Hand-over note, visit to a group of concrete test laboratories

The group runs its own machines and pays for its own repairs. It wants a six-axis arm on its own plinth, with a gripper, to carry test cubes between carts, a measuring station and two presses. Across its sites and partner laboratories that makes about 300 arms a year.

**Work**
- Cubes measure 100 and 150 mm; the large one weighs about 8 kg. They arrive wet, gritty and with traces of mould oil. The arm must be able to lay them on their side.
- Payload is 20 kg including the gripper. Reach is 1,725 mm from the upright axis to the centre of the wrist.
- Stations stand all round, so the arm must cover the full circle. A half turn with a load may take 2 s.
- A cube must land within 1 mm of its place in the press.
- If power or air fails, neither the arm nor a cube may drop.

**Site**
- The floor space is 1,150 x 750 mm. The lifting gear allows 420 kg for arm, plinth and gripper.
- Fitters will step on the plinth; allow 800 N.
- The control cabinet is already chosen: 200 V three-phase motor supply, 5.6 kVA in all. Its cables, 24 V tool signals and air at 5 bar come up through the floor.
- The tool flange must follow ISO 9409-1-63-4-M6, because some sites have other grippers.

**Upkeep**
- The group's own fitters should change a motor or a worn drive part within half a shift.
- After a month switched off, the arm must still know its position.

**Price**
The customer expects to pay about EUR 28,000 per arm without the cabinet. Processes and suppliers are open.

**Design reasoning**

**What a wet cube asks of the arm**

A 150 mm cube weighs 0.15³ x 2,400 = 8.1 kg. With a gripper of about 5.9 kg the daily load is about 14 kg, but I size the arm for the full 20 kg.

The worst case for the shoulder is the arm stretched level, with the load's centre 120 mm beyond the flange. The load alone gives 20 x 9.81 x 1.79 = 351 N m. The arm's own weight adds about 600 N m, with 30 kg estimated for the lower arm, 31 for the elbow and its valve box, 16 for the forearm and 4 for the wrist. That makes roughly 950 N m.

**Sharing out 1,725 mm**

The shoulder stands 150 mm ahead of the upright axis, the lower arm is 770 mm long and the forearm 805. With the shoulder on the upright axis, the links would have to be 150 mm longer. The shoulder moment would rise to about 1,030 N m and cut the margin below the drive's 1,150 from 200 N m to 120.

The lower arm stands on one side of the turret, and the elbow brings the forearm back to the centre plane. A two-sided arm would need a second bearing and a wider casting, while the shoulder reducer already has main bearings built in.

**A full circle with cables through the middle**

A motor on axis 1 itself would block the cable way. It is also 220 mm long, and only 163 mm lie between the floor plate and the underside of the base's cup. So motor 1 stands beside the axis and drives a hollow reducer through gears of 24 and 96 teeth. The harness rises through a steel tube of 48 mm bore.

A fixed stop would cost part of the circle. I use a swinging dog: a lug on the turret pushes it aside, and it comes to rest against a pad at about 181°. At the drive's peak of 2,450 N m the lug presses with 2,450 / 0.175 = 14 kN. That acts 10 mm above the root of the dog's 20 mm horn and gives about 180 MPa. The notch at its 1.5 mm root fillet raises that to about 320, against a yield of at least 650 for quenched and tempered 42CrMo4.

**Six drives on a 200 V supply**

Torques are the motor's, times the ratio, at 80 % efficiency.

- Axis 1: 9.5 x 147 x 0.8 = 1,117 N m; the reducer limits it to 980. Stretched and loaded, the arm has an estimated inertia of 220 kg m², about 60 of it from the drive's own gears and rotor. It reaches 190°/s in 0.75 s, so a half turn takes about 1.7 s.
- Axis 2: 11.9 x 121 x 0.8 = 1,152 N m against the 950 needed. The reducer is rated at 1,225.
- Axis 3: 3.2 x 157 x 0.8 = 402 N m against about 315. The reducer is rated at 410.
- Axis 4: 1.27 x 75 x 0.8 = 76 N m, used to 65. With the forearm level and the wrist bent sideways by 90°, the 20 kg need 20 x 9.81 x 0.215 = 42.
- Axis 5: 1.27 x 100 x 0.8 = 102 N m, used to 52. The full 20 kg held out level needs 20 x 9.81 x 0.215 = 42.
- Axis 6: 1.27 x 50 x 0.8 = 51 N m, used to 33. A cube gripped centrally lies close to this axis, so the drive mainly has to speed it up.

Motor 1 gives 0.66 N m/A and induces 186 V at top speed, the highest of the six and still below the supply. Every motor has a brake that closes without current. At the shoulder it holds 16 x 121 = 1,936 N m.

**Wrist motors in the forearm**

Motors 5 and 6 could sit behind the elbow and drive through nested shafts, but that adds long, accurate shafts and more bevel gears, against the price aim. I lay them across the fork instead, 124 mm long in a width of 140, with one belt under each side cover. At 1.7 kg each they cost axis 3 only 1.7 x 9.81 x (0.615 + 0.515) = 19 N m. All three wrist motors are the same type.

**Iron below the shoulder, aluminium beyond**

Base and turret are ductile iron: stiff, cheap, and no load on axes 2 and 3. The main castings from the lower arm outward are aluminium A356, because their weight comes straight off the shoulder drive. The forearm tube, 110 mm outside and 98 inside, sees 21 MPa even under axis 3's whole peak torque of 1,000 N m.

At 300 a year and this price, dies would not repay themselves, so the links are sand cast. That asks for about 2° of draft on most walls, cores with openings to support them, and typically 3 mm of stock on machined faces. The lower arm's wall is 7 mm, and both its joint seats are milled in one set-up. Brackets and plates are laser cut, and bent where needed. Gears are hobbed and case hardened, with flanks left unground.

**A foot that people stand on**

The floor plate is 19 mm steel and weighs about 92 kg. A 30 mm plate would add 53 kg and break the 420 kg limit. Two steel risers carry the base, held by four M16. The hood is 1.9 mm sheet in two halves. Twelve posts with rubber rests carry a fitter's weight, and a rail supports the seam near the plugs.

**Keeping hold of the cube**

The bought air gripper has two 32 mm cylinders with 12 mm rods. At 5 bar each jaw presses with 691 mm² x 0.5 = 345 N. A hanging 8.1 kg cube then needs a friction coefficient of 0.12, and twice that if the arm lifts it at 1 g. The valve has two solenoids and keeps its position without power. Check valves on the gripper trap the air if a hose fails.

**Harness and hoses**

The motor harness runs inside the arm and through axes 1 to 4; its branches to motors 1 and 2 come outside at the turret. Over its 325 mm along axis 1 it twists by 180 / 0.325 = 554° a metre. Axis 3 twists it by about 650, and axis 4 twists the wrist's part by 270 / 0.355 = 760, so all three need a life test.

From the lower arm on, the air supply and the tool signals run outside in conduit to a valve box on the elbow. The hoses from there to the gripper stay outside too, and can be changed without opening a joint. The loop at the elbow is 915 mm long, for the whole range of axis 3.

Lip seals and O-rings close the gear rooms against water and grit.

**Building and repairing it**

The turret is bolted to the base through the base's floor, and this group goes onto the risers. Then come the shoulder drive, lower arm, elbow, forearm and gripper. The harness is drawn in with bare contacts, which are clicked into their housings afterwards. Covers go on last.

Belts 5 and 6 come off once a side cover is removed and the motor slid along its slots. Belt 4 surrounds the wrist harness, so four plug pairs under the elbow cover must be parted first. Replacing the main harness takes longer, as it must be drawn through the arm.

Two lithium cells keep the encoders counting, and either can be changed while the other feeds them. They hang under a lid above the hood. A month off takes 6 x 50 µA x 720 h = 0.22 Ah, about a tenth of an AA lithium cell.

**Check against the brief**

- Reach: met, 1,725 mm. Payload of 20 kg: torques suffice on estimated masses; to be tested.
- Full circle: met, ±180°. Half turn in 2 s: about 1.7 s by estimate; to be tested.
- Cube sizes: met; the pads open to 194 mm and close to 84. With jaws of even thickness only 2 mm of travel would be left to each on a 100 mm cube, and worn pads would lose small cubes first. Each jaw is therefore 6 mm thicker behind its pad: 2 + 6 = 8 mm of travel remain, as much as the whole pad. The thicker part passes 3 mm above the gripper's body.
- Laying a cube on its side: met for 150 mm cubes; axis 5 tilts ±145°, and the cube reaches 75 - 59 = 16 mm lower than the gripper's body. It must be laid on the side away from the check valves, which stand out 79 mm. Met for 100 mm cubes by the way they are gripped: held centrally, such a cube could only be laid at the edge of its rest, because the gripper's body reaches 9 mm lower than the cube. So the arm is taught to grip small cubes 15 mm off centre, on the side away from the check valves; they then reach 15 - 9 = 6 mm lower than the body, and can be laid on a wide flat rest.
- Placing within 1 mm: to be tested. Play in axis 1's gears adds about 0.1 mm at full reach.
- Holding on power or air failure: to be tested, with wet cubes.
- Floor space: met, 1,006 x 646 mm over screw heads, of 1,150 x 750.
- Mass: met at 375 kg of 420, partly estimated.
- 800 N on the plinth: to be tested.
- 200 V: not shown at top speed, where motor 1's 186 V leaves only 14 for the drop in its winding. Its torque there must be checked on the maker's curve, or axis 1's top speed lowered. 5.6 kVA: to be tested; the motors' ratings add up to 6.7 kW, so they cannot all run at full power together, and the controller must be set to cap their sum.
- Tool flange: met, with four M6 on a 63 mm circle, a 40 mm recess and a 6 mm pin hole. Supplies through the floor: met, by an opening of 160 x 110 mm in the floor plate.
- Water, grit and oil: to be tested.
- Repairs in half a shift, and position after a month off: to be tested.
- Price: not costed; quotes must be set against the EUR 28,000 before release. Sand castings, laser-cut sheet and the shared wrist motor serve it.

One hazard and two trade-offs remain. A safe stop from full speed at the ends of axes 1 to 3 is missed: the stop pads do not absorb such a run; they are crushed and changed, and the joint is inspected. Before release they must give way to buffers that do absorb it, on axis 1 ½ x 220 x 3.32² = 1,210 J and the motor's push besides, with dog, lugs and seats to bear the force, even if axes 2 and 3 lose some travel. Axis 1 must keep its full circle, and the battery lid lies close behind one of its pads, so dog and deck must be laid out anew for the longer buffers. The model does not have these buffers yet: it still has the crushable stop pads with the present dog and deck. The wrist has only the controller's limits. The controller also narrows axes 2, 3 and 5 where the arm could meet its plinth or gripper; how far depends on the pose, so the model shows each axis with its whole range.

design.py (build123d, millimetres) builds the pieces and their assembly, and ends with product, the parts list, where each made piece names the folder of its shop programs. Its other words: bodies: what moves as one, the first standing still; joins: how the copies of a body hold; joints: a tree, each at 0 in the pose drawn; stops: copies that meet at the end of a range; couples: gears, screws, belts and cables; followers: pushed along until they touch; order: each copy with the way it comes from, and how far; show: about six seconds of the product at work; stands: false if it is held, hung or bolted down; mounted: what a wall, door or bench holds; pushed: stays until it is moved on; yearly: how many are made in a year; spec: the ratings, loads, sizes and flows of such a product; drives: what moves each axis; tools: tool points with their payload; unit: two parts of one bought reducer or screw; harnesses: wires and cables with their ends, holds and runs, cut to length; tolerances: datums, sizes and fits that matter, by piece. Part 1 of 5:

FILE: design.py
"""Six-axis arm, 20 kg at 1725 mm, on its plinth, with an air gripper for concrete test cubes."""

import math
from bisect import bisect
from collections import defaultdict, namedtuple
from functools import cache
from itertools import accumulate

from build123d import *


# ---------------------------------------------------------------- Axes
# In each link's frame the arm reaches along +Y, and axes 2, 3 and 5 lie along X.
BASE_LEVEL = 100
SHOULDER_OUT, SHOULDER_UP = 150, 465
LOWER_ARM, FOREARM, FLANGE_OUT = 770, 805, 95
SWING, LEAN, RISE, TOOL_TURN = 5, 23, 16, 0  # axis 1, lower arm behind upright, forearm above level, axis 6
SHOULDER = (SHOULDER_OUT, SHOULDER_UP)

FLOOR = Location()
BASE = Pos(0, 0, BASE_LEVEL)
TURRET = BASE * Rot(0, 0, SWING)
ARM = TURRET * Pos(0, *SHOULDER) * Rot(LEAN, 0, 0)
ELBOW = ARM * Pos(0, 0, LOWER_ARM) * Rot(RISE - LEAN, 0, 0)
WRIST = ELBOW * Pos(0, FOREARM, 0) * Rot(-90 - RISE, 0, 0)
TOOL = WRIST * Pos(0, FLANGE_OUT, 0) * Rot(-90, 0, 0) * Rot(0, 0, TOOL_TURN)  # Z leaves the flange

X, Y, Z = Vector(1, 0, 0), Vector(0, 1, 0), Vector(0, 0, 1)


# ---------------------------------------------------------------- Features

class Side(namedtuple("Side", "name u v axis sign origin", defaults=[Vector()])):
    """A side of a piece. Spots on it are (u, v), levels run along its axis, and it looks along sign * axis."""

    @property
    def out(self):
        return self.axis * self.sign

    def plane(self, level=0, spot=(0, 0)):
        return Plane(self.origin + self.u * spot[0] + self.v * spot[1] + self.axis * level, self.u, self.out)

    def at(self, level=0, spot=(0, 0), turn=0):
        return self.plane(level, spot).location * Rot(0, 0, turn)

    def askew(self, angle, spot):
        """The same side with its origin at spot, and u turned toward v."""
        about = Axis((0, 0, 0), self.u.cross(self.v))
        return self._replace(u=self.u.rotate(about, angle), v=self.v.rotate(about, angle), origin=self.plane(0, spot).origin)


TOP, BOTTOM = Side("top", X, Y, Z, 1), Side("bottom", X, Y, Z, -1)
RIGHT, LEFT = Side("right", Y, Z, X, 1), Side("left", Y, Z, X, -1)
FRONT, REAR = Side("front", X, Z, Y, 1), Side("rear", X, Z, Y, -1)
CENTRE = [(0, 0)]

STOCK, REAM_STOCK, DRAFT, DRILL_POINT, JIG_POINT = 3, 0.2, 2, 140, 118
PITCH = {3: 0.5, 4: 0.7, 5: 0.8, 6: 1, 8: 1.25, 10: 1.5, 12: 1.75, 16: 2, 32: 1.5}
TAP_DRILL = {3: 2.5, 4: 3.3, 5: 4.2, 6: 5, 8: 6.8, 10: 8.5, 12: 10.2, 16: 14, 32: 30.5}
CLEAR = {3: 3.4, 4: 4.5, 5: 5.5, 6: 6.6, 8: 9, 10: 11, 12: 13.5, 16: 18}
SLIP, PRESS, BEARING_FIT = 0.04, 0.02, 0.01  # off and onto a shaft's diameter
SUNK_HEAD = 2.24  # ISO 10642, in diameters

# A size is a diameter or (width, height).
Flat = namedtuple("Flat", "name side size level spots stock", defaults=[CENTRE, 2 * STOCK])
Seat = namedtuple("Seat", "name side size top floor spots cored lead corner", defaults=[CENTRE, 0, 0, 10])
Holes = namedtuple("Holes", "name side d top depth spots kind thread thread_depth point", defaults=["drill", 0, 0, DRILL_POINT])


def tapped(name, side, thread, top, depth, spots):
    return Holes(name, side, TAP_DRILL[thread], top, depth + 3 * PITCH[thread], spots, "tap", thread, depth)


def reamed(side, d, top, depth, spots):
    return Holes("dowel holes", side, d, top, depth, spots, "ream")


def zero_notch(side, level, spot, size):
    """Two of these face each other across a joint, and take one 3 mm blade when it stands at zero."""
    return Seat("zero notch", side, size, level, level - 2 * side.sign, [spot], corner=1.4)


def grease_ways(plugs, faced=True):
    """A plug is side, level, spot, depth of its way."""
    return [cut for side, level, spot, depth in plugs for cut in (
        *[Holes("plug face", side, 16, level + side.sign * 10, 10, [spot], "spot")] * faced, Holes("grease way", side, TAP_DRILL[10], level, depth, [spot], "tap", 10, 12.5))]


def grease_port(side, level, spot):
    """Leads from a reducer's carrier, through an O-ring, to the grease way under its seat."""
    return [Seat("O-ring rebate", side, PORT_RING + CORD_GROOVE, level, level - side.sign * CORD_ROOM, [spot]), Holes("grease port", side, PORT_D, level, PORT_DEEP, [spot])]


def polar(r, angle, centre=(0, 0)):
    return (centre[0] + r * math.cos(math.radians(angle)), centre[1] + r * math.sin(math.radians(angle)))


def ring(d, count, start=0, centre=(0, 0)):
    return [polar(d / 2, start + 360 * k / count, centre) for k in range(count)]


def grid(wide, high, centre=(0, 0)):
    return [(centre[0] + u, centre[1] + v) for u in sorted({-wide / 2, wide / 2}) for v in sorted({-high / 2, high / 2})]


def outline(points, r=0, plane=Plane.XY):
    """A polygon with corners rounded by r."""
    turning = sum(a[0] * b[1] - a[1] * b[0] for a, b in zip(points, [*points[1:], points[0]]))
    with BuildSketch(plane) as sketch:
        Polygon(*(points if turning > 0 else points[::-1]), align=None)
        if r:
            fillet(sketch.vertices(), r)
    return sketch.sketch


def patch(size, plane=Plane.XY, corner=0, spots=CENTRE):
    """Circles or rectangles."""
    with BuildSketch(plane) as sketch:
        with Locations(*spots):
            if not isinstance(size, tuple):
                Circle(size / 2)
            elif corner:
                RectangleRounded(*size, corner)
            else:
                Rectangle(*size)
    return sketch.sketch


def hull(a, ra, b, rb, plane=Plane.XY):
    """Two circles and the tangents between them."""
    way = math.degrees(math.atan2(b[1] - a[1], b[0] - a[0]))
    spread = math.degrees(math.acos((ra - rb) / math.dist(a, b)))
    a1, a2, b1, b2 = (polar(r, way + s * spread, c) for c, r in ((a, ra), (b, rb)) for s in (1, -1))
    with BuildSketch(plane) as sketch:
        with BuildLine():
            ThreePointArc(a1, polar(ra, way + 180, a), a2)
            Line(a2, b2)
            ThreePointArc(b2, polar(rb, way, b), b1)
            Line(b1, a1)
        make_face()
    return sketch.sketch


def spin(outer, inner=(), side=TOP, spot=(0, 0), mode=Mode.ADD):
    """Revolves the section between two rows of (diameter, level) about the side's axis."""
    centre = side.plane(0, spot).origin
    inner = inner or [(0, outer[0][1]), (0, outer[-1][1])]
    points = list(dict.fromkeys((d / 2, level) for d, level in [*outer, *inner[::-1]]))
    return revolve(outline(points, plane=Plane(centre, side.u, side.u.cross(side.axis))), Axis(centre, side.axis), mode=mode)


def steps(start, *rows):
    """The profile of cylinders, each (diameter, level of its end), one after the other."""
    levels = [start, *(level for _, level in rows)]
    return [point for (d, end), begin in zip(rows, levels) for point in ((d, begin), (d, end))]


def eased(profile, lead=0.5):
    """A profile with both ends chamfered; a bore takes a negative lead."""
    (d0, z0), (d1, z1) = profile[0], profile[-1]
    return [(d0 - 2 * lead, z0), (d0, z0 + abs(lead)), *profile[1:-1], (d1, z1 - abs(lead)), (d1 - 2 * lead, z1)]


def in_jig(cuts):
    return [cut._replace(point=JIG_POINT) if isinstance(cut, Holes) else cut for cut in cuts]


def removed_by(cut):
    """What one flat, seat or hole takes away, with its mouth at the origin."""
    with BuildPart() as part:
        if isinstance(cut, Flat):
            extrude(patch(cut.size), cut.stock)
        elif isinstance(cut, Holes) and cut.kind == "sunk":
            spin([(SUNK_HEAD * cut.thread, 0), *steps((cut.d - SUNK_HEAD * cut.thread) / 2, (cut.d, -cut.depth))])
        elif isinstance(cut, Holes):
            tip = 0 if cut.kind == "spot" else cut.d / 2 / math.tan(math.radians(cut.point / 2))
            mouth = {"tap": [(cut.thread, -cut.thread_depth)], "ream": [(cut.d, 0.6 - cut.depth)]}.get(cut.kind, [])
            spin([*steps(0, *mouth, (cut.d - REAM_STOCK * (cut.kind == "ream"), -cut.depth)), (0, -cut.depth - tip)])
        elif isinstance(cut.size, tuple):
            extrude(patch(cut.size, corner=cut.corner), -abs(cut.top - cut.floor))
        else:
            spin([(cut.size + 2 * cut.lead, 0), (cut.size, -cut.lead), (cut.size, -abs(cut.top - cut.floor))])
    return part.part


def machine(cuts):
    """Cuts flats, seats and hole patterns into the part that is being built."""
    for cut in cuts:
        tool = removed_by(cut)
        with Locations(*(cut.side.at(cut.level if isinstance(cut, Flat) else cut.top, spot) for spot in cut.spots)):
            add(tool, mode=Mode.SUBTRACT)


# Sheet metal. A flange hangs on the edge start-end of its panel and lies left of it; its own sketch has X along that edge.
Sheet = namedtuple("Sheet", "t r plane sketch flanges", defaults=[()])
Flange = namedtuple("Flange", "start end angle sketch flanges", defaults=[()])


def setback(t, r, angle=90):
    return (r + t) * math.tan(math.radians(angle / 2))


def fold(sheet):
    """Extrudes a panel, and each bend and flange that hangs on it."""
    t, r, plane = sheet.t, sheet.r, sheet.plane
    extrude(plane * sheet.sketch, t, dir=plane.z_dir)
    for flange in sheet.flanges:
        start, end = plane.from_local_coords(flange.start), plane.from_local_coords(flange.end)
        edge = Plane(start, end - start, plane.z_dir)
        hinge = Axis(start + plane.z_dir * (t + r), edge.x_dir) if flange.angle > 0 else Axis(start - plane.z_dir * r, -edge.x_dir)
        revolve(Face(Wire.make_polygon([start, end, end + plane.z_dir * t, start + plane.z_dir * t])), hinge, abs(flange.angle))
        about = Axis((0, 0, 0), hinge.direction)
        onward = Plane(hinge.position + (start - hinge.position).rotate(about, abs(flange.angle)), edge.x_dir, plane.z_dir.rotate(about, abs(flange.angle)))
        fold(Sheet(t, r, onward, flange.sketch, flange.flanges))


def panel(shape, *holes):
    """A sketch, or a rectangle (width, height) from the origin, less holes given as (size, spots)."""
    with BuildSketch() as sketch:
        if isinstance(shape, tuple):
            Rectangle(*shape, align=Align.MIN)
        else:
            add(shape)
        for size, spots in holes:
            add(patch(size, corner=3, spots=spots), mode=Mode.SUBTRACT)
    return sketch.sketch


ANGLE_T, ANGLE_R = 3.04, 3.5


def angle_bracket(wide, foot, leg, foot_holes=(), leg_holes=()):
    """The foot lies on z = 0 and reaches along -Y; the leg rises with its back on y = 0. Holes are placed by (x, y) and (x, z)."""
    bend = setback(ANGLE_T, ANGLE_R)
    upright = panel((wide, leg - bend), *((size, [(x + wide / 2, z - bend) for x, z in spots]) for size, spots in leg_holes))
    return Sheet(ANGLE_T, ANGLE_R, Plane.XY, panel(patch((wide, foot - bend), spots=[(0, -(foot + bend) / 2)]), *foot_holes), [Flange((-wide / 2, -bend), (wide / 2, -bend), 90, upright)])


# ---------------------------------------------------------------- Sculpted bodies

def section(x, y0, y1, z0, z1, n, mid, slope, side):
    """The outline across X at x: y0 to y1 wide at height mid, z0 to z1 high. n: 2 an ellipse, 3 full, 6 nearly square; (above, below) if they differ. Both halves lean in from mid by slope, the draft."""
    y, half, edges = (y0 + y1) / 2, (y1 - y0) / 2, []
    for high, power in zip((z1 - mid, z0 - mid), n if isinstance(n, tuple) else (n, n)):
        if abs(high) < 1e-6:
            edges.append(Edge.make_line((x, y1, mid), (x, y0, mid)))
            continue
        lean = min(slope * abs(high), 0.6 * half)
        turns = [k * math.pi / 400 for k in range(401)]
        rise = [abs(math.sin(t)) ** (2 / power) if 0 < k < 400 else 0 for k, t in enumerate(turns)]
        fine = [Vector(x, y + (half - lean * r) * math.copysign(abs(math.cos(t)) ** (2 / power), math.cos(t)), mid + high * r) for t, r in zip(turns, rise)]
        run = [0, *accumulate((b - a).length for a, b in zip(fine, fine[1:]))]
        spots = [(bisect(run, s := run[-1] * k / 12) - 1, s) for k in range(1, 12)]
        points = [fine[0], *(fine[i] + (fine[i + 1] - fine[i]) * ((s - run[i]) / (run[i + 1] - run[i])) for i, s in spots), fine[-1]]
        ways = [Vector(0, -lean, way * high).normalized() * (run[-1] / 12) for way in (1, -1)]
        edges.append(Edge.make_spline(points, ways, parameters=list(range(13)), scale=False))
    return Wire([edges[side < 0], Edge.make_line((x, y0, mid), (x, y1, mid))] if side else edges)


def rounded(s, depth, how):
    """Rows that close the end s over depth: a "dome", a barrel about "y" or "z" (which narrows at its tip, for draft), or "flat" with an edge of that radius."""
    x, y0, y1, z0, z1, n, mid = s
    y, out = (y0 + y1) / 2, []
    for f in (0.12, 0.2, 0.3, 0.4, 0.5, 0.6, 0.7, 0.8, 0.87, 0.93, 0.97, 0.99, 1):
        fy, fz = {"dome": (f, f), "y": (1, f), "z": (f, 1 - (1 - f) ** 4 * 1.3), "flat": (1, 1)}[how]
        edge = abs(depth) * (1 - f) * (how == "flat")
        out.append((x + depth * (1 - math.sqrt(1 - f * f)), y + (y0 - y) * fy + edge, y + (y1 - y) * fy - edge, mid + (z0 - mid) * fz + edge, mid + (z1 - mid) * fz - edge, n, mid))
    return out


def even(rows):
    """Rows at even steps, on curves that pass through the given ones and never overshoot them: a loft through uneven sections bulges."""
    flat = [(*r[:5], *(r[5] if isinstance(r[5], tuple) else (r[5], r[5])), r[6]) for r in rows]
    steps = [math.hypot(b[0] - a[0], max(abs(v - u) for u, v in zip(a[1:5], b[1:5]))) for a, b in zip(flat, flat[1:])]
    rates = [[(v - u) / h for u, v in zip(a, b)] for a, b, h in zip(flat, flat[1:], steps)]
    slopes = [rates[0], *([2 * p * q / (p + q) if p * q > 0 else 0 for p, q in zip(a, b)] for a, b in zip(rates, rates[1:])), rates[-1]]
    out, count = [], min(max(round(sum(steps) / 15), 20), 40)
    for i in range(count):
        s, k = i * sum(steps) / (count - 1), 0
        while k < len(steps) - 1 and s > steps[k]:
            s, k = s - steps[k], k + 1
        t, h = s / steps[k], steps[k]
        r = [(1 + 2 * t) * (1 - t) ** 2 * a + t * (1 - t) ** 2 * h * p + t * t * (3 - 2 * t) * b + t * t * (t - 1) * h * q for a, b, p, q in zip(flat[k], flat[k + 1], slopes[k], slopes[k + 1])]
        out.append((*r[:5], (r[5], r[6]), r[7]))
    return out


def laid(rows, wall, start, end, past):
    rows = [(*r[:5], r[5] if len(r) > 5 else 2.5, r[6] if len(r) > 6 else (r[3] + r[4]) / 2) for r in rows]
    if wall:
        slope = lambda k, i: (rows[min(k + 1, len(rows) - 1)][i] - rows[max(k - 1, 0)][i]) / (rows[min(k + 1, len(rows) - 1)][0] - rows[max(k - 1, 0)][0])
        rows = [(r[0], *(r[i] + wall * math.hypot(1, slope(k, i)) * (1 if i % 2 else -1) for i in range(1, 5)), *r[5:]) for k, r in enumerate(rows)]
    for way, how in ((1, start), (-1, end)):
        first, rest = (rows[0], rows[1:]) if way > 0 else (rows[-1], rows[-2::-1])
        first = (first[0] + way * (wall if how else -past * bool(wall)), *first[1:])
        rows = ((rounded(first, way * max(how[0] - wall, 1), how[1]) if how else [first]) + rest)[::way]
    return even(rows)


def body(rows, wall=0.0, start=None, end=None, side=0, past=1.0, draft=1.5, at=Plane.XY):
    """A smooth solid along X through rows (x, y0, y1, z0, z1, n, mid); n and mid may be left off; mid = z0 (a flat bottom) is for solid bodies with square or dome ends only.
    start, end: (depth, "dome", "y", "z" or "flat") closes that end inside the first or last x, round or with an edge radius, and the next row lies further in than depth; None cuts it square and leaves it open.
    With wall: the room inside, which runs past an open end. side: 1 or -1 gives only what lies above or below mid; a room then reaches 1 past it, so that a half shell is the one less the other. at: where X, Y and Z lie."""
    rows = [(*r[:6], r[6] - side * bool(wall)) for r in laid(rows, wall, start, end, past)]
    near = [(rows[max(k - 1, 0)], rows[min(k + 1, len(rows) - 1)]) for k in range(len(rows))]
    steep = [min(math.hypot(1, max(abs(b[1] - a[1]), abs(b[2] - a[2])) / (b[0] - a[0])), 4) for a, b in near]
    return Solid.make_loft([at * section(*r, math.tan(math.radians(draft)) * s, side) for r, s in zip(rows, steep)])


def pillow(plan, height, edge):
    """A drafted cover on a plan that looks along X, its crown rounded."""
    with BuildPart() as part:
        extrude(plan, height, taper=2 * DRAFT)
        fillet(part.faces().sort_by(Axis.X)[-1].edges(), edge)
    return part.part


def casting(outside, room, cuts):
    """The outer body with its stock, less the cored room, then machined."""
    with BuildPart() as part:
        add(outside)
        add(room, mode=Mode.SUBTRACT)
        machine(cuts)
    return part.part


Round = namedtuple("Round", "side outer inner cuts", defaults=[(), ()])


def turned(piece):
    with BuildPart() as part:
        spin(piece.outer, piece.inner, piece.side)
        machine(piece.cuts)
    return part.part


def folded(sheet, cuts=()):
    with BuildPart() as part:
        fold(sheet)
        machine(cuts)
    return part.part


def sleeve(bore, d, length):
    return turned(Round(TOP, steps(0, (d, length)), steps(0, (bore, length))))


# ---------------------------------------------------------------- Gears and keys
PRESSURE_ANGLE, BACKLASH = 20, 0.1
KEYS = {10: (3, 1.4), 14: (5, 2.3), 22: (6, 2.8), 40: (3, 1.4)}  # DIN 6885: width, and depth in the hub; the thin hollow shaft 40 takes a small key


def tooth_points(module, teeth, backlash=BACKLASH):
    """Radius and half angle of a flank, from root to tip."""
    pitch, alpha = module * teeth / 2, math.radians(PRESSURE_ANGLE)
    base, root, tip = pitch * math.cos(alpha), pitch - 1.25 * module, pitch + module
    involute = lambda r: math.tan(a := math.acos(min(base / r, 1))) - a
    half = (math.pi * module / 2 - backlash) / (2 * pitch) + involute(pitch)
    return [(r, math.degrees(half - involute(r))) for r in (root + (tip - root) * k / 4 for k in range(5))]


def gear_outline(module, teeth, plane):
    flank = tooth_points(module, teeth)
    flanks = [[polar(r, 360 * k / teeth + way * half) for r, half in flank][::-way] for k in range(teeth) for way in (-1, 1)]
    edges = [edge for this, after in zip(flanks, flanks[1:] + flanks[:1]) for edge in (Edge.make_spline([Vector(p) for p in this]), Edge.make_line(this[-1], after[0]))]
    return plane * Face(Wire(edges))


def keyway(bore, start, end, side=TOP):
    width, depth = KEYS[bore]
    extrude(patch((bore / 2 + depth, width), side.plane(start, (bore / 4 + depth / 2, 0))), end - start, mode=Mode.SUBTRACT)


def shaft_key(d, start, end, side=TOP):
    width, depth = KEYS[d]
    extrude(patch((width, width), side.plane(start, (d / 2 + depth - 0.2 - width / 2, 0))), end - start)


Gear = namedtuple("Gear", "module teeth start end blank bore", defaults=[0])


def gear(size):
    """A turned blank with hobbed teeth, and a keyway if it sits on a shaft."""
    side = size.blank.side
    with BuildPart() as part:
        add(turned(size.blank))
        gaps = patch(size.module * (size.teeth + 4), side.plane(size.start)) - gear_outline(size.module, size.teeth, side.plane(size.start))
        extrude(gaps, size.end - size.start, dir=side.axis, mode=Mode.SUBTRACT)
        if size.bore:
            keyway(size.bore, size.blank.outer[0][1], size.blank.outer[-1][1], side)
    return part.part


# ---------------------------------------------------------------- Bought units, to catalogue sizes
# Servomotors stand with the flange's face on z = 0 and the shaft along +Z; their sockets are on the +Y side.
Motor = namedtuple("Motor", "frame flange body cap cap_d pilot circle screw shaft shaft_end end_screw socket")
LARGE = Motor(130, 12, 178, 42, 96, 110, 145, 8, 22, 45, 6, 32)
MEDIUM = Motor(86, 8, 132, 30, 66, 80, 100, 6, 14, 34, 5, 14)
SMALL = Motor(60, 6, 100, 24, 50, 50, 70, 5, 14, 20.5, 5, 12)
SHAFT_SHOULDER, RATING_PLATE, RATING_PLATE_AT = 6, (56, 72), (0, -80)


def motor_holes(motor, centre=(0, 0), turn=0):
    return ring(motor.circle, 4, 45 + turn, centre)


def octagon(across, corner, plane):
    with BuildSketch(plane) as sketch:
        Rectangle(across, across)
        chamfer(sketch.vertices(), corner)
    return sketch.sketch


def motor_sockets(m):
    """Mouth and way out of the power socket and of the encoder socket."""
    if m is LARGE:
        return ((-30, m.frame / 2 + m.socket / 2 - 1, 38 - m.body), Z), ((0, m.cap_d / 2 + 4, -m.body - m.cap + 13), Y)
    return [((way * 10, m.frame / 2 + m.socket / 2 - 1, 34 - m.body), -Z) for way in (1, -1)]


def make_motor(m):
    """Flange and wound stator in their housing."""
    with BuildPart() as part:
        extrude(octagon(m.frame - 2, 0.15 * m.frame, TOP.plane(-m.flange)), m.flange - m.body)
        extrude(patch(2.4 * m.screw, TOP.plane(-m.flange), spots=motor_holes(m)), m.flange - m.body, mode=Mode.SUBTRACT)
        extrude(octagon(m.frame, 0.07 * m.frame, TOP.plane()), -m.flange)
        spin(steps(0, (m.pilot - SLIP, 3)))
        extrude(patch(CLEAR[m.screw], spots=motor_holes(m)), -m.flange, mode=Mode.SUBTRACT)
        if m is LARGE:
            for level in (-m.flange - 14, -0.76 * m.body):  # the seams of end shield and brake housing
                extrude(octagon(m.frame, 0.07 * m.frame, TOP.plane(level)) - octagon(m.frame - 3.6, 0.15 * m.frame, TOP.plane(level)), 1, mode=Mode.SUBTRACT)
            extrude(patch(RATING_PLATE, LEFT.plane(2 - m.frame / 2, RATING_PLATE_AT), 2), 1.6)
        for (x, y, z), out in motor_sockets(m):
            if out.Z:
                extrude(patch((max(m.socket, 17), m.socket + 2), TOP.plane(z, (x, y - 1))), -24 * out.Z)
        spin(steps(-m.body, (0.7 * m.frame, -0.76 * m.body), (m.shaft + 4.1, -0.7 * m.body), (0.55 * m.frame + 1, -m.flange - 6), (m.shaft + 4.1, 3)), mode=Mode.SUBTRACT)
    return part.part


def shaft_thread(m):
    return [tapped("end screw", TOP, m.end_screw, m.shaft_end, 16, CENTRE)]


def make_rotor(m):
    with BuildPart() as part:
        spin(steps(-m.body - 12, (8, -m.body), (m.shaft + 4, -0.7 * m.body + 0.1), (0.55 * m.frame, -m.flange - 6.1), (m.shaft + 4, SHAFT_SHOULDER), (m.shaft - 0.01, m.shaft_end)))
        shaft_key(m.shaft, SHAFT_SHOULDER + 2, m.shaft_end - 1)
        machine(shaft_thread(m))
    return part.part


def make_brake(m):
    return turned(Round(TOP, steps(-m.body, (0.7 * m.frame, -0.76 * m.body)), steps(-m.body, (m.shaft + 4.4, -0.76 * m.body))))


def make_encoder(m):
    with BuildPart() as part:
        spin(eased(steps(-m.body - 0.4 * m.cap, (m.cap_d + 0.1 * m.frame, -m.body)), 1.5))
        extrude(patch((0.62 * m.cap_d, m.cap_d), TOP.plane(-m.body), 8), -m.cap)
        chamfer(part.faces().sort_by(Axis.Z)[0].edges(), 3)
        (x, y, z), out = motor_sockets(m)[1]
        if out.Y:
            spin(steps(y - 8, (16, y)), side=FRONT, spot=(x, z))
            spin(eased(steps(-m.body - 0.4 * m.cap - 3, (m.cap_d + 4, -m.body - 1)), 1))  # the cap's rim
        spin(steps(-m.body - 13, (9, -m.body)), mode=Mode.SUBTRACT)
    return part.part


# Cycloidal reducers seat with the case's flange on z = 0; the input is on the -Z side, the carrier's face at +Z.
Cyclo = namedtuple("Cyclo", "d flange spigot sunk out carrier circle bolts screw out_circle out_screw dowel bore hub hub_circle hub_screw hub_pilot port_r port_angle")
CYCLO1 = Cyclo(250, 25, 200, 22, 50, 176, 228, 12, 10, 140, 12, 10, 58, 104, 90, 6, 66, 57, -90)
CYCLO2 = Cyclo(221, 24, 186, 26, 54, 170, 204, 16, 10, 140, 12, 10, 0, 35, 0, 0, 0, 57, -30)
CYCLO3 = Cyclo(185, 18, 150, 20, 42, 130, 168, 12, 8, 92, 8, 6, 33, 70, 58, 4, 40, 51, 30)
CARRIER_BOLTS, HUB_BOLTS = 12, 6
PORT_D, PORT_DEEP, PORT_RING = 6, 8, 8  # the grease port in the carrier's face


def case_holes(c, centre=(0, 0), turn=0):
    return ring(c.circle, c.bolts, turn, centre)


def carrier_holes(c, centre=(0, 0)):
    return ring(c.out_circle, CARRIER_BOLTS, 15, centre)


def carrier_dowel(c, centre=(0, 0)):
    return ring(c.out_circle, 1, 0, centre)


def carrier_profile(c, play=0):
    """The carrier runs in the case on two main bearings, with the pin ring between them."""
    d = c.carrier - SLIP + 2 * play
    return steps(-c.sunk, (d, -6 + play), (d - 16, c.flange - play), (d, c.out))


def input_profile(c, play=0):
    waist = c.bore + 14 if c.bore else 26
    return steps(-c.sunk - 1, (c.hub + 2 * play, 4 - c.sunk / 2 + (0 if c.bore else 18) + play), (waist + 2 * play, c.flange - play), (waist + 6 + 2 * play, c.out - 12 + play))


def make_cyclo_case(c):
    with BuildPart() as part:
        spin(eased(steps(-c.sunk, (c.spigot - SLIP, -9), (c.spigot - 3.2, -6.2), (c.spigot - SLIP, 0), (c.d, c.flange), (c.spigot, c.out - 6)), 1))
        spin(carrier_profile(c, 0.05), mode=Mode.SUBTRACT)
        extrude(patch(CLEAR[c.screw], spots=case_holes(c)), c.flange, mode=Mode.SUBTRACT)
    return part.part


def carrier_threads(c):
    return [tapped("output bolts", TOP, c.out_screw, c.out, 2 * c.out_screw, carrier_holes(c))]


def make_cyclo_carrier(c):
    pins, ray = (c.flange - 6) / 2, TOP.askew(c.port_angle, (0, 0))
    with BuildPart() as part:
        spin(eased(carrier_profile(c)))
        spin(input_profile(c, 0.05) if c.bore else steps(-c.sunk, (c.hub + 0.1, c.out - 14)), mode=Mode.SUBTRACT)
        if c.bore:
            spin(steps(0, (c.bore, c.out)), mode=Mode.SUBTRACT)
        spin(steps(pins - PORT_D, (c.carrier, pins + PORT_D)), steps(pins - PORT_D, (2 * c.port_r - PORT_D - 2, pins + PORT_D)), mode=Mode.SUBTRACT)
        spin(steps(pins, (PORT_D, c.out)), side=ray, spot=(c.port_r, 0), mode=Mode.SUBTRACT)
        spin(steps(-c.sunk, (PORT_D, pins)), side=ray, spot=(-c.port_r, 0), mode=Mode.SUBTRACT)
        machine([*carrier_threads(c), reamed(TOP, c.dowel, c.out, c.dowel + 3, carrier_dowel(c))])
    return part.part


def input_threads(c):
    return [tapped("gear screws", BOTTOM, c.hub_screw, -c.sunk - 1, 10, ring(c.hub_circle, HUB_BOLTS))]


def make_cyclo_input(c):
    return turned(Round(TOP, input_profile(c), steps(-c.sunk - 1, (c.hub_pilot, 3 - c.sunk), (c.bore, c.out - 12)), input_threads(c)))


INPUT_GEAR_END = 68


def make_input_gear():
    """Comes with reducer 2, bored for the motor."""
    with BuildPart() as part:
        spin(eased(steps(SHAFT_SHOULDER, (CYCLO2.hub, 50), (30, INPUT_GEAR_END))), steps(SHAFT_SHOULDER, (LARGE.shaft, LARGE.shaft_end + 1), (CLEAR[6], INPUT_GEAR_END)))
        keyway(LARGE.shaft, SHAFT_SHOULDER, LARGE.shaft_end + 1)
    return part.part


# The wrist's strain wave units have the flange's rear face on z = 0, the input shaft at -Z and the output face at +Z.
WAVE_D, WAVE_FLANGE, WAVE_BODY, WAVE_PILOT, WAVE_OUT, WAVE_OUT_D, WAVE_CAM = 93, 9, 72, 38, 31, 48, 51  # size 20
WAVE_HOLES = ring(82, 8, 22.5)
Wave = namedtuple("Wave", "screw circle shoulder")  # output screws and their circle; the input shaft's shoulder behind the flange
WAVES = {5: Wave(6, 34, 9), 6: Wave(5, 30, 14.5)}
STUB_D, STUB, SHIM = 10, 14.5, 0.5
KEY_LONG, KEY_AT, KEY_FLOOR = 10, 7, STUB_D / 2 - 1.8


def output_holes(wave):
    return ring(wave.circle, 9, 90)[1:]


def output_dowel(wave):
    return ring(wave.circle, 1, 90)


def output_threads(wave):
    return [tapped("output screws", TOP, wave.screw, WAVE_OUT, 11, output_holes(wave))]


def stub_thread(wave):
    return [tapped("end screw", BOTTOM, 4, -wave.shoulder - STUB, 9, CENTRE)]


def make_wave_case():
    outer = steps(-5, (WAVE_PILOT - SLIP, 0), (WAVE_D, WAVE_FLANGE), (WAVE_BODY - SLIP, WAVE_OUT - 3))
    inner = steps(-5, (14.1, 1.9), (WAVE_CAM + 1, 12), (60.1, 24.1), (WAVE_OUT_D + 0.1, WAVE_OUT - 3))
    return turned(Round(TOP, eased(outer), inner, [Holes("screws", TOP, CLEAR[5], WAVE_FLANGE, WAVE_FLANGE, WAVE_HOLES)]))


def make_wave_output(wave):
    return turned(Round(TOP, eased(steps(12.1, (60, 24), (WAVE_OUT_D - SLIP, WAVE_OUT))), (), [*output_threads(wave), reamed(TOP, wave.screw, WAVE_OUT, 9, output_dowel(wave))]))


def make_wave_generator(wave):
    with BuildPart() as part:
        spin(steps(-wave.shoulder - STUB, (STUB_D - 0.01, -wave.shoulder), (14, 2), (WAVE_CAM, 12)))
        machine([*stub_thread(wave), Seat("key seat", RIGHT, (KEYS[STUB_D][0], KEY_LONG), STUB_D / 2, KEY_FLOOR, [(0, -wave.shoulder - KEY_AT)], corner=1.4)])
    return part.part


BELT_PITCH, BELT_W, BELT_T, PULLEY_W, PITCH_LINE = 5, 10, 2, 15, 0.57
SMALL_PULLEY, LARGE_PULLEY = 24, 36


def pulley_d(teeth):
    return teeth * BELT_PITCH / math.pi - 2 * PITCH_LINE


def make_pulley(teeth, bore, flanged=True, cuts=()):
    """The driven pulleys guide the belts; those of the motors have no flanges, so that a belt slips on."""
    d = pulley_d(teeth)
    with BuildPart() as part:
        extrude(panel(patch(d), (3, ring(d - 1.2, teeth)), (bore, CENTRE)), PULLEY_W)
        for level in (0, PULLEY_W - 1.5) if flanged else ():
            spin(steps(level, (d + 6, level + 1.5)), steps(level, (bore, level + 1.5)))
        keyway(bore, 0, PULLEY_W)
        machine(cuts)
    return part.part


def make_belt(span, teeth=SMALL_PULLEY):
    """From the driven pulley at the origin to the motor's on +X."""
    driven, motor, plane = pulley_d(teeth) / 2, pulley_d(SMALL_PULLEY) / 2, TOP.plane((PULLEY_W - BELT_W) / 2)
    with BuildPart() as part:
        extrude(hull((0, 0), driven + BELT_T, (span, 0), motor + BELT_T, plane), BELT_W)
        extrude(hull((0, 0), driven, (span, 0), motor, plane), BELT_W, mode=Mode.SUBTRACT)
    return part.part


MITRE_MODULE, MITRE_TEETH, MITRE_BACK = 1.5, 20, 32


def make_mitre_gear():
    """Its cone's apex is the origin."""
    r, lean = MITRE_MODULE * MITRE_TEETH / 2, math.sqrt(0.5)
    flank = [((r + (far - r / lean) * lean) / (r - (far - r / lean) * lean), half / lean) for far, half in tooth_points(MITRE_MODULE, MITRE_TEETH / lean, 2 * BACKLASH)[::2]]
    teeth = lambda z: outline([polar(slope * z, 360 * k / MITRE_TEETH + way * half) for k in range(MITRE_TEETH) for way in (-1, 1) for slope, half in flank[::-way]], plane=TOP.plane(z))
    with BuildPart() as part:
        loft([teeth(9), teeth(17)], ruled=True)
        spin([(21, 9.5), (40, 10), (27, 16.5)], [(18, 11), (0, 11), (0, 16.5)], mode=Mode.INTERSECT)
        spin(steps(16, (20, MITRE_BACK)))
        spin(steps(9, (13, MITRE_BACK - PULLEY_W), (STUB_D, MITRE_BACK)), mode=Mode.SUBTRACT)
        keyway(STUB_D, MITRE_BACK - PULLEY_W, MITRE_BACK)
    return part.part


# ---------------------------------------------------------------- Standard parts
CAP_HEADS = {3: (5.5, 2.5), 4: (7, 3), 5: (8.5, 4), 6: (10, 5), 8: (13, 6), 10: (16, 8), 12: (18, 10), 16: (24, 14)}  # ISO 4762: head, key
BUTTON_HEADS = {4: (7.6, 2.5), 5: (9.5, 3), 6: (10.5, 4)}  # ISO 7380
WASHERS = {4: (4.3, 9, 0.8), 5: (5.3, 10, 1), 8: (8.4, 16, 1.6), 12: (13, 20, 2), 16: (17, 30, 3)}  # ISO 7089; M12 ISO 7092
END_WASHERS = {4: (12, 3, 10), 5: (20, 3.5, 12), 6: (30, 4.5, 16)}  # diameter, thickness, length of the screw
CLINCH_NUTS, SEAL_WASHER = {3: (4.2, 6.3, 1.5), 4: (5.4, 7.9, 2)}, (6.7, 11, 1)
CORD, CORD_ROOM, CORD_GROOVE = 1.5, 1.15, 4  # face O-rings: squeezed 23 %, their rebate filled to 77 %
CONDUIT_D, CONDUIT_BORE, GLAND_THREAD, GLAND_D, GLAND_LONG = 28.5, 21, 32, 42, 42
ELBOW_RISE, CLAMP_RISE, PILLAR = 27, 30, 8


def hexagon(across, plane):
    return outline(ring(across / math.cos(math.pi / 6), 6), plane=plane)


def make_cap_screw(d, length):
    head, key = CAP_HEADS[d]
    with BuildPart() as part:
        spin([(0.85 * d, -length), *steps(0.08 * d - length, (d, 0), (head, 0.9 * d)), (head - 0.2 * d, d)])
        extrude(hexagon(key, TOP.plane(d)), -0.55 * d, mode=Mode.SUBTRACT)
    return part.part


def make_button_screw(d, length):
    head, key = BUTTON_HEADS[d]
    with BuildPart() as part:
        spin([(0.85 * d, -length), *steps(0.08 * d - length, (d, 0), (head, 0.55 * d))])
        fillet(part.edges().sort_by(Axis.Z)[-1], 0.45 * d)
        extrude(hexagon(key, TOP.plane(0.55 * d)), -0.35 * d, mode=Mode.SUBTRACT)
    return part.part


def make_sunk_screw(d, length):
    """ISO 10642."""
    with BuildPart() as part:
        spin([(0.8 * d, -length), *steps(0.1 * d - length, (d, -0.62 * d)), (SUNK_HEAD * d, 0)])
        extrude(hexagon(BUTTON_HEADS[d][1], TOP.plane()), -0.4 * d, mode=Mode.SUBTRACT)
    return part.part


def make_end_washer(d):
    across, t, _ = END_WASHERS[d]
    return turned(Round(TOP, steps(0, (across, t)), [*steps(0, (CLEAR[d], t - (SUNK_HEAD * d - CLEAR[d]) / 2)), (SUNK_HEAD * d, t)]))


def make_clinch_nut(d):
    shank, across, high = CLINCH_NUTS[d]
    return turned(Round(TOP, steps(-0.9, (shank, 0), (across, high)), steps(-0.9, (d, high))))


def make_set_screw(d, length):
    with BuildPart() as part:
        spin(eased(steps(-length, (d, 0)), 0.3))
        extrude(hexagon(d / 2, TOP.plane()), -0.4 * d, mode=Mode.SUBTRACT)
    return part.part


def make_dowel(d, length):
    return turned(Round(TOP, eased(steps(0, (d, length)), d / 10)))


def make_diamond_pin(d, length):
    """Its lower half is pressed in. The upper slides, bears on two lands, at +Y and -Y, and is relieved along X."""
    half = [(0.05 * d, d / 2), (0.34 * d, 0), (0.05 * d, -d / 2)]
    with BuildPart() as part:
        spin([(0.8 * d, 0), *steps(d / 10, (d + PRESS, length / 2), (d - SLIP, length - d / 10)), (0.8 * d, length)])
        for way in (1, -1):
            extrude(outline([(way * x, y) for x, y in (*half, (d, -d / 2), (d, d / 2))], plane=TOP.plane(length / 2)), length, mode=Mode.SUBTRACT)
    return part.part


def raceway(bore, d, width, play=0):
    """The inner ring's rim, with the groove in which the balls run."""
    land, groove = (bore + share * (d - bore) + 2 * play for share in (0.32, 0.2))
    return steps(0, (land, width / 3 + play), (groove, 2 * width / 3 - play), (land, width))


def make_inner_ring(bore, d, width):
    return turned(Round(TOP, raceway(bore, d, width), steps(0, (bore, width))))


def make_outer_ring(bore, d, width):
    """With the balls and their shields."""
    race, rim = raceway(bore, d, width, 0.03), d - 0.3 * (d - bore)
    return turned(Round(TOP, steps(0, (d, width)), steps(0, (rim, 0.3), race[1], race[3], (race[0][0], width - 0.3), (rim, width))))


def make_lip_seal(bore, d, width):
    return turned(Round(TOP, steps(0, (d, width)), [(bore + 2, 0), (bore, width - 2), (bore + 3, width - 1), (bore + 5, 2), (d - 3, 2), (d - 3, width)]))


def make_o_ring(bore, cord):
    with BuildPart() as part:
        Torus((bore + cord) / 2, cord / 2)
    return part.part


def make_spacer(thread, across, length, stud, cuts=()):
    with BuildPart() as part:
        extrude(hexagon(across, TOP.plane()), length)
        spin(steps(-stud, (thread, 0)))
        machine(cuts)
    return part.part


PILLAR_THREADS = [tapped("screw", TOP, 3, PILLAR, 5.5, CENTRE)]
COVER_POST, REST_HIGH = 180, 19
COVER_POST_THREADS = [tapped("rest", TOP, 10, COVER_POST, 15, CENTRE)]

# Stop pads: polyurethane on a steel plate, screwed on from the face or, if the plate is tapped, from behind.
Pad = namedtuple("Pad", "long wide t plate from_behind", defaults=[False])
PADS, PAD_SPAN = {1: Pad(50, 16, 20, 5, True), 2: Pad(50, 25, 20, 2), 3: Pad(50, 16, 12, 2)}, 30
PAD_THREADS = [Holes("screws", BOTTOM, 5, 0, PADS[1].plate + 1, grid(PAD_SPAN, 0), "spot", 5, PADS[1].plate)]
Stop = namedtuple("Stop", "side face")


def stop(side, centre, angle, along, aside, level):
    """The seat of a pad that lies along a ray from centre, and aside of it. Its face looks back at the ray."""
    side = side.askew(angle, polar(aside, angle + 90, polar(along, angle, centre)))
    return Stop(side, Side("seat", side.u, side.axis, side.v, -1 if aside > 0 else 1, side.origin + side.axis * level))


def stop_seat(at, size, top, floor, shift=0):
    """Milled with the cutter's side."""
    return Seat("pad seat", at.side, size, top, floor, [(shift, at.face.sign * size[1] / 2)], corner=5)


def make_stop_pad(pad):
    holes = grid(PAD_SPAN, 0)
    with BuildPart() as part:
        extrude(patch((pad.long, pad.wide), corner=2), pad.t)
        machine(PAD_THREADS if pad.from_behind else [Holes("screw holes", TOP, CLEAR[5], pad.t, pad.t, holes), Holes("counterbores", TOP, 10.5, pad.t, pad.t - pad.plate, holes, "spot")])
    return part.part


def make_cover_rest():
    return turned(Round(TOP, eased(steps(-12, (10, 0), (38, REST_HIGH)), 1)))


def make_eyebolt():
    """DIN 580 M12."""
    with BuildPart() as part:
        spin([*steps(-20, (12, 0), (30, 5)), (18, 12)])
        with Locations(FRONT.at(0, (0, 28))):
            Torus(21, 6)
    return part.part


GROMMET_HOLE = 26


def make_grommet(bore):
    return turned(Round(TOP, eased(steps(-7, (GROMMET_HOLE, 0), (32, 3)), 1), eased(steps(-7, (bore, 3)), -1.5)))


def make_gland():
    with BuildPart() as part:
        spin([*steps(-11, (GLAND_THREAD, 0), (GLAND_D, 8), (GLAND_D - 3, 12), (GLAND_D, GLAND_LONG - 3)), (GLAND_D - 5, GLAND_LONG)], steps(-11, (26, 6), (CONDUIT_D + 0.4, GLAND_LONG)))
    return part.part


def make_nut(thread, across, high):
    with BuildPart() as part:
        extrude(hexagon(across, TOP.plane()), high)
        spin(steps(0, (thread, high)), mode=Mode.SUBTRACT)
    return part.part


def make_elbow_gland():
    """The conduit leaves along +X."""
    with BuildPart() as part:
        spin(steps(-9, (GLAND_THREAD, 0), (42, ELBOW_RISE + 21)))
        fillet(part.edges().sort_by(Axis.Z)[-1], 12)
        spin(steps(4, (36, 22), (GLAND_D - 1, GLAND_LONG + 4)), side=RIGHT, spot=(0, ELBOW_RISE))
        spin(steps(-9, (27, 3), (34, ELBOW_RISE + 12)), mode=Mode.SUBTRACT)
        spin(steps(0, (26, 22), (CONDUIT_D + 0.4, GLAND_LONG + 4)), side=RIGHT, spot=(0, ELBOW_RISE), mode=Mode.SUBTRACT)
    return part.part


BLOCK_HOLES, BLOCK_T = grid(42, 42), 14


def make_flange_gland():
    with BuildPart() as part:
        extrude(patch((54, 54), corner=5), BLOCK_T)
        spin(eased(steps(1, (GLAND_D, GLAND_LONG)), 2))
        spin(steps(0, (24, 6), (CONDUIT_D + 0.4, GLAND_LONG)), mode=Mode.SUBTRACT)
        extrude(patch(CLEAR[4], spots=BLOCK_HOLES), BLOCK_T, mode=Mode.SUBTRACT)
    return part.part


CLAMP_SEAT = 5
STEM_THREADS = [tapped("screw", BOTTOM, 6, 0, 11, CENTRE)]


def hinged_ring(bore, wall, wide):
    """A ring about X whose upper half swings open on a knuckle, and latches shut over the bundle."""
    r = bore / 2 + wall
    spin(steps(-wide / 2, (2 * r, wide / 2)), side=RIGHT, spot=(0, CLAMP_RISE))
    spin(eased(steps(-wide / 2, (bore, wide / 2)), -1.5), side=RIGHT, spot=(0, CLAMP_RISE), mode=Mode.SUBTRACT)
    extrude(patch((2 * r + 2, 0.6), RIGHT.plane(0, (0, CLAMP_RISE))), wide, both=True, mode=Mode.SUBTRACT)
    extrude(patch(5, RIGHT.plane(0, (-r, CLAMP_RISE))), wide / 2 - 2, both=True)
    extrude(patch((3, 9), RIGHT.plane(0, (r, CLAMP_RISE)), 1), wide / 4, both=True)


def make_clamp(bore):
    """A hinged ring on a foot; the bundle runs along X."""
    with BuildPart() as part:
        spin(steps(0, (20, CLAMP_RISE - bore / 2 + 1)))
        hinged_ring(bore, 5, 22)
        spin(steps(0, (CLEAR[5], CLAMP_SEAT), (10, 2 * CLAMP_RISE)), mode=Mode.SUBTRACT)
    return part.part


def make_stem_clamp(bore):
    """A hinged ring on a tapped stem."""
    with BuildPart() as part:
        spin(steps(0, (14, CLAMP_RISE - 1)))
        hinged_ring(bore, 4.5, 18)
        machine(STEM_THREADS)
    return part.part


SWIVEL_RISE, SWIVEL_LONG = 18, 36
SWIVEL_THREADS = [tapped("screw", BOTTOM, 5, 0, 9, CENTRE)]


def make_hose_swivel():
    """The hose runs along X; one of its two collets turns on a ball bearing, and is drawn fast"""
    with BuildPart() as part:
        spin(steps(0, (10, SWIVEL_RISE)))
        spin(eased(steps(-SWIVEL_LONG / 2, (10, -9), (13, 9), (10, SWIVEL_LONG / 2))), side=RIGHT, spot=(0, SWIVEL_RISE))
        spin(steps(-SWIVEL_LONG / 2, (2.5, SWIVEL_LONG / 2)), side=RIGHT, spot=(0, SWIVEL_RISE), mode=Mode.SUBTRACT)
        machine(SWIVEL_THREADS)
    return part.part


CLIPS, CLIP_WALL, CLIP_REACH = {"Harness clip": 8, "Hose clip": 9}, 2, 13
CLIP_RISE = {name: bore / 2 + CLIP_WALL + 0.2 for name, bore in CLIPS.items()}


def make_clip(name):
    """DIN 3016, rubber lined; the bundle runs along X."""
    with BuildPart() as part:
        extrude(panel(patch((11, CLIP_REACH + 6), corner=2, spots=[(0, CLIP_REACH / 2 - 3)]), (CLEAR[5], CENTRE)), CLIP_WALL)
        spin(steps(-6, (CLIPS[name] + 2 * CLIP_WALL, 6)), steps(-6, (CLIPS[name], 6)), RIGHT, (CLIP_REACH, CLIP_RISE[name]))
    return part.part


def make_air_outlet():
    with BuildPart() as part:
        extrude(hexagon(13, TOP.plane()), 7)
        spin(eased(steps(-6, (10, 0), (11, 14), (9, 16), (12, 21))))
    return part.part


# ---------------------------------------------------------------- Plinth
PLINTH_W, PLINTH_L, PLINTH_H, PLINTH_BEVEL, SEAM_GAP = 640, 1000, 220, 45, 0.6
SHEET_T, SHEET_R, CORNER_GAP = 1.9, 2, 0.2
SQUARE_BEND, BEVEL_BEND = setback(SHEET_T, SHEET_R), setback(SHEET_T, SHEET_R, 45)
FLOOR_T, HEM_LEVEL = 19.05, 11
FLOOR_W, FLOOR_L = PLINTH_W - 2 * SHEET_T, PLINTH_L - 2 * SHEET_T
END_SCREWS, SIDE_SCREWS = (20, 160, 300), (-440, 0, 440)
FOOT_SPAN = 276
RISER_W, RISER_L, RISER_H, RISER_SEAT = 50.8, 340, BASE_LEVEL - FLOOR_T, 35
RISER_BOLTS, DOWEL_SPAN = [(0, y) for y in (-70, 0, 70)], 208
FOOT_DOWELS = grid(FOOT_SPAN, DOWEL_SPAN)  # each riser is pinned to the floor plate, the base to one riser only
OUTLET = (124, -302)
DUCT_AT, EARTH_AT, LOCK_WASHER_T, LUG_T = (0, -352), (-60, -275), 0.7, 1
LUG_LEVEL = LOCK_WASHER_T + 5.2
ANCHORS = grid(540, 880) + grid(540, 300)
COVER_POSTS = [(0, 185), (0, 325), *(spot for y in (-190, -50, 110) for spot in grid(380, 0, (0, y))), *grid(340, 620)]  # they bear a fitter who steps on the hood
SEAM_SCREWS = [(12, -276), (12, -425)]
RAIL, RAIL_T, RAIL_AT = (52, 204), 6.35, (4, -349)  # it lies under both halves of the hood, where the plugs leave no room for a rest
SEAM_POSTS, SEAM_POST = grid(0, 180, RAIL_AT), PLINTH_H - SHEET_T - RAIL_T - FLOOR_T
SEAM_POST_THREADS = [tapped("screw", TOP, 6, SEAM_POST, 12, CENTRE)]

FLOOR_PLATE = Sheet(FLOOR_T, 0, Plane.XY, panel(patch((FLOOR_W, FLOOR_L), corner=12), (24, ANCHORS), ((160, 110), [DUCT_AT])))
FLOOR_CUTS = [
    tapped("riser bolts", TOP, 12, FLOOR_T, FLOOR_T + 4, [(way * FOOT_SPAN / 2, y) for way in (-1, 1) for _, y in RISER_BOLTS]),
    *(tapped("cover screws", side, 5, side.sign * FLOOR_L / 2, 11, [(way * x, HEM_LEVEL) for way in (-1, 1) for x in END_SCREWS]) for side in (FRONT, REAR)),
    *(tapped("cover screws", side, 5, side.sign * FLOOR_W / 2, 11, [(y, HEM_LEVEL) for y in SIDE_SCREWS]) for side in (RIGHT, LEFT)),
    tapped("cover posts", TOP, 10, FLOOR_T, FLOOR_T + 3, COVER_POSTS),
    tapped("earth stud and seam posts", TOP, 6, FLOOR_T, FLOOR_T + 2, [EARTH_AT, *SEAM_POSTS]),
    reamed(TOP, 10, FLOOR_T, FLOOR_T + 3, FOOT_DOWELS)]


def make_floor_plate():
    return folded(FLOOR_PLATE, FLOOR_CUTS)


SEAM_RAIL = Sheet(RAIL_T, 0, Plane.XY, panel(patch(RAIL, corner=5, spots=[RAIL_AT])))
SEAM_RAIL_CUTS = [Holes("post screw holes", TOP, CLEAR[6], RAIL_T, RAIL_T + 1, SEAM_POSTS, "sunk", 6), tapped("cover screws", TOP, 6, RAIL_T, RAIL_T + 2, SEAM_SCREWS)]


def make_seam_rail():
    return folded(SEAM_RAIL, SEAM_RAIL_CUTS)


RISER_CUTS = [
    Holes("bolt holes", TOP, CLEAR[12], RISER_H, RISER_H + 0.5, RISER_BOLTS),
    Holes("counterbores", TOP, 20, RISER_H, RISER_H - RISER_SEAT, RISER_BOLTS, "spot"),
    tapped("base bolts", TOP, 16, RISER_H, 32, grid(0, FOOT_SPAN)),
    reamed(TOP, 10, RISER_H, 15, grid(0, DOWEL_SPAN)), reamed(BOTTOM, 10, 0, 15, grid(0, DOWEL_SPAN))]


def make_riser():
    with BuildPart() as part:
        extrude(patch((RISER_W, RISER_L)), RISER_H)
        machine(RISER_CUTS)
    return part.part


def bevelled_wall(length, high, bevel, *holes):
    """The side of a hood whose top ends in two bevels; it hangs on a bend as long as the top's flat."""
    flat, wing, drop = length - 2 * bevel - 2 * BEVEL_BEND, bevel + BEVEL_BEND, high - SQUARE_BEND
    half = [(0, 0), (0, 1), (-SQUARE_BEND - BEVEL_BEND - 1, 1), (-wing, bevel - SQUARE_BEND), (-wing, drop)]
    return panel(outline(half + [(flat - x, y) for x, y in half[::-1]]), *((d, [(flat / 2 + x, drop - z) for x, z in spots]) for d, spots in holes))

def plinth_cover(hand):
    """Half of the plinth's hood: hand is 1 on the right, -1 on the left. The top's sketch lies upside down, so its Y runs to the rear."""
    inner, outer, half = SEAM_GAP / 2, PLINTH_W / 2 - SQUARE_BEND, PLINTH_L / 2 - PLINTH_BEVEL - BEVEL_BEND
    wide, lip = outer - inner, SHEET_R - CORNER_GAP
    slope, drop = PLINTH_BEVEL * math.sqrt(2) - 2 * BEVEL_BEND, PLINTH_H - PLINTH_BEVEL - BEVEL_BEND - 1
    with BuildSketch() as top:
        add(outline([(hand * x, y) for x, y in ((inner, -half), (outer, -half), (outer, half), (inner, half))]))
        Circle(BASE_D / 2 + 4, mode=Mode.SUBTRACT)
        add(deck_plan(-1, BOTTOM.plane()), mode=Mode.SUBTRACT)
        if hand > 0:
            add(inlet_plan(0, BOTTOM.plane()), mode=Mode.SUBTRACT)
            add(patch(GLAND_THREAD + 0.5, spots=[(OUTLET[0], -OUTLET[1])]), mode=Mode.SUBTRACT)
            add(patch(CLEAR[6], spots=[(x, -y) for x, y in SEAM_SCREWS]), mode=Mode.SUBTRACT)
    flanges = []
    for way in (1, -1):
        along = (lambda x: x) if way == hand else (lambda x: wide - x)
        start, end = [(hand * x, way * half) for x in (inner, outer)][::way * hand]
        first = min(along(0), along(wide + lip))
        wall = panel((wide + lip, drop), (CLEAR[6], [(along(x - inner) - first, drop - HEM_LEVEL + 1) for x in END_SCREWS]))
        bevel = outline([(along(x), y) for x, y in ((0, 0), (wide, 0), (wide, 3), (wide + lip, 5), (wide + lip, slope), (0, slope))])
        flanges.append(Flange(start, end, 45, bevel, [Flange((first, slope), (first + wide + lip, slope), 45, wall)]))
    side = bevelled_wall(PLINTH_L, PLINTH_H - 1, PLINTH_BEVEL, (CLEAR[6], [(y, HEM_LEVEL - 1) for y in SIDE_SCREWS]))
    return Sheet(SHEET_T, SHEET_R, BOTTOM.plane(PLINTH_H), top.sketch, [*flanges, Flange((hand * outer, hand * half), (hand * outer, -hand * half), 90, side)])


def make_right_plinth_cover():
    return folded(plinth_cover(1))


def make_left_plinth_cover():
    return folded(plinth_cover(-1))


# ---------------------------------------------------------------- Base and axis 1
FOOT, FOOT_T, BASE_WALL = 330, 22, 12
BASE_D, BASE_TOP = 270, 147
DECK_W, DECK_REAR, DECK_FRONT, DECK_TOP, DECK_NECK, DECK_DRAFT = 310, -235, -162, 132, 200, 1.5
INLET, INLET_D, INLET_LEVEL = (210, 40), 76, 127
SKIRT_LOW = 150
CUP_FLOOR, CUP_UNDER = SKIRT_LOW - CYCLO1.out, 82
PANEL_LEVEL, PANEL_T = 64, 4.76
PANEL_SCREWS = [(x, PANEL_LEVEL + z) for x, z in grid(244, 88) + grid(244, 0)]
LID_AT, LID, LID_WAY, LID_HOLES, LID_SEAT = (-115, -199), (72, 64), (52, 44), grid(62, 54), DECK_TOP - 2
HOLDER_W, HOLDER_FOOT, HOLDER_CLAMP, HOLDER_HOLES = 34, 25, 73, grid(18, 0, (0, -17))  # the harness bracket in the trunk
HANGER_W, HANGER_CLAMP, SWIVEL_AT = 58, 112, (20, 72)  # the base's bracket hangs low, so that the harness has 325 of straight length to twist in
# The turret's lug passes over the pads and meets the dog's horn. The dog swings aside to let axis 1 make its full turn, and then lies against a pad.
DOG_AT, DOG_LONG, DOG_R, DOG_TIP, DOG_T, DOG_LEVEL, DOG_SWING = (0, -212), 62, 20, 12, 17, 134, 32
HORN_AT, HORN_D, HORN_HIGH, DOG_HUB, DOG_PIVOT, BUSH_FOOT, BUSH_SEAT = (0, 45), 20, 34, 25, 26, 36, 114
HORN_ROOT, DOG_WASHER = 1.5, (13, 37, 3)  # ISO 7093
DOG_FLANK = DOG_SWING - math.degrees(math.asin((DOG_R - DOG_TIP) / DOG_LONG))
ABUTMENT_T, ABUTMENT_TOP = 15, DOG_LEVEL + DOG_T
STOPS1 = [stop(TOP, DOG_AT, 90 - way * DOG_FLANK, 38, -way * (DOG_R + PADS[1].t), DOG_LEVEL + DOG_T / 2) for way in (1, -1)]


def deck_plan(inset, plane):
    """The connector box behind the base's drum, at its foot."""
    lean = DECK_TOP * math.tan(math.radians(DECK_DRAFT)) - inset
    half = [(DECK_NECK / 2 + lean, -40), (DECK_NECK / 2 + lean, DECK_FRONT + lean), (DECK_W / 2 + lean, DECK_FRONT + lean), (DECK_W / 2 + lean, DECK_REAR - 2 - lean)]
    return outline(half + [(-x, y) for x, y in half[::-1]], 12, plane)


def inlet_plan(inset, plane):
    return hull((60, INLET[1]), INLET_D / 2 + 5 - inset, INLET, INLET_D / 2 + 5 - inset, plane)


@cache
def base_outside():
    foot = TOP.plane(-STOCK)
    with BuildPart() as part:
        extrude(patch((FOOT, FOOT), foot, 26), FOOT_T + 2 * STOCK, taper=DRAFT)
        spin([(BASE_D + 10, -STOCK), (BASE_D, BASE_TOP + STOCK)])
        extrude(deck_plan(0, foot), DECK_TOP + STOCK, taper=DECK_DRAFT)
        extrude(inlet_plan(0, foot), DECK_TOP, taper=DRAFT)
        for side, face in STOPS1:
            extrude(patch((PADS[1].long + 2, ABUTMENT_T + 2 * STOCK + 1), side.plane(LID_SEAT, (0, -face.sign * ABUTMENT_T / 2)), 3), ABUTMENT_TOP - LID_SEAT, taper=DRAFT)
        spin([(CYCLO1.d - 6, CUP_FLOOR + STOCK), (CYCLO1.d + 3, CUP_FLOOR + 8), (CYCLO1.d + 6, BASE_TOP + STOCK)], mode=Mode.SUBTRACT)
    return part.part


@cache
def base_room():
    foot = TOP.plane(-STOCK)
    with BuildPart() as part:
        extrude(deck_plan(BASE_WALL, foot), DECK_TOP + STOCK - 16, taper=DECK_DRAFT)
        extrude(inlet_plan(9, foot), DECK_TOP - BASE_WALL, taper=DRAFT)
        spin([(BASE_D - 14, -STOCK), (BASE_D - 20, CUP_UNDER - 8), (BASE_D - 36, CUP_UNDER)])
        spin([(BASE_D, CUP_UNDER - 2), (BASE_D + 4, DECK_TOP)], mode=Mode.SUBTRACT)
        spin([(48, BUSH_SEAT - 18), (62, DECK_TOP)], spot=DOG_AT, mode=Mode.SUBTRACT)
    return part.part


TUBE1_D, TUBE1_BORE, TUBE1_COLLAR, TUBE1_FLOOR = 55, 48, 70, CUP_FLOOR - 14
BASE_PLUGS = [(FRONT, BASE_D / 2, (0, CUP_FLOOR - PORT_DEEP), BASE_D / 2 - CYCLO1.port_r + PORT_D - 2)]  # new grease enters reducer 1 here, from below
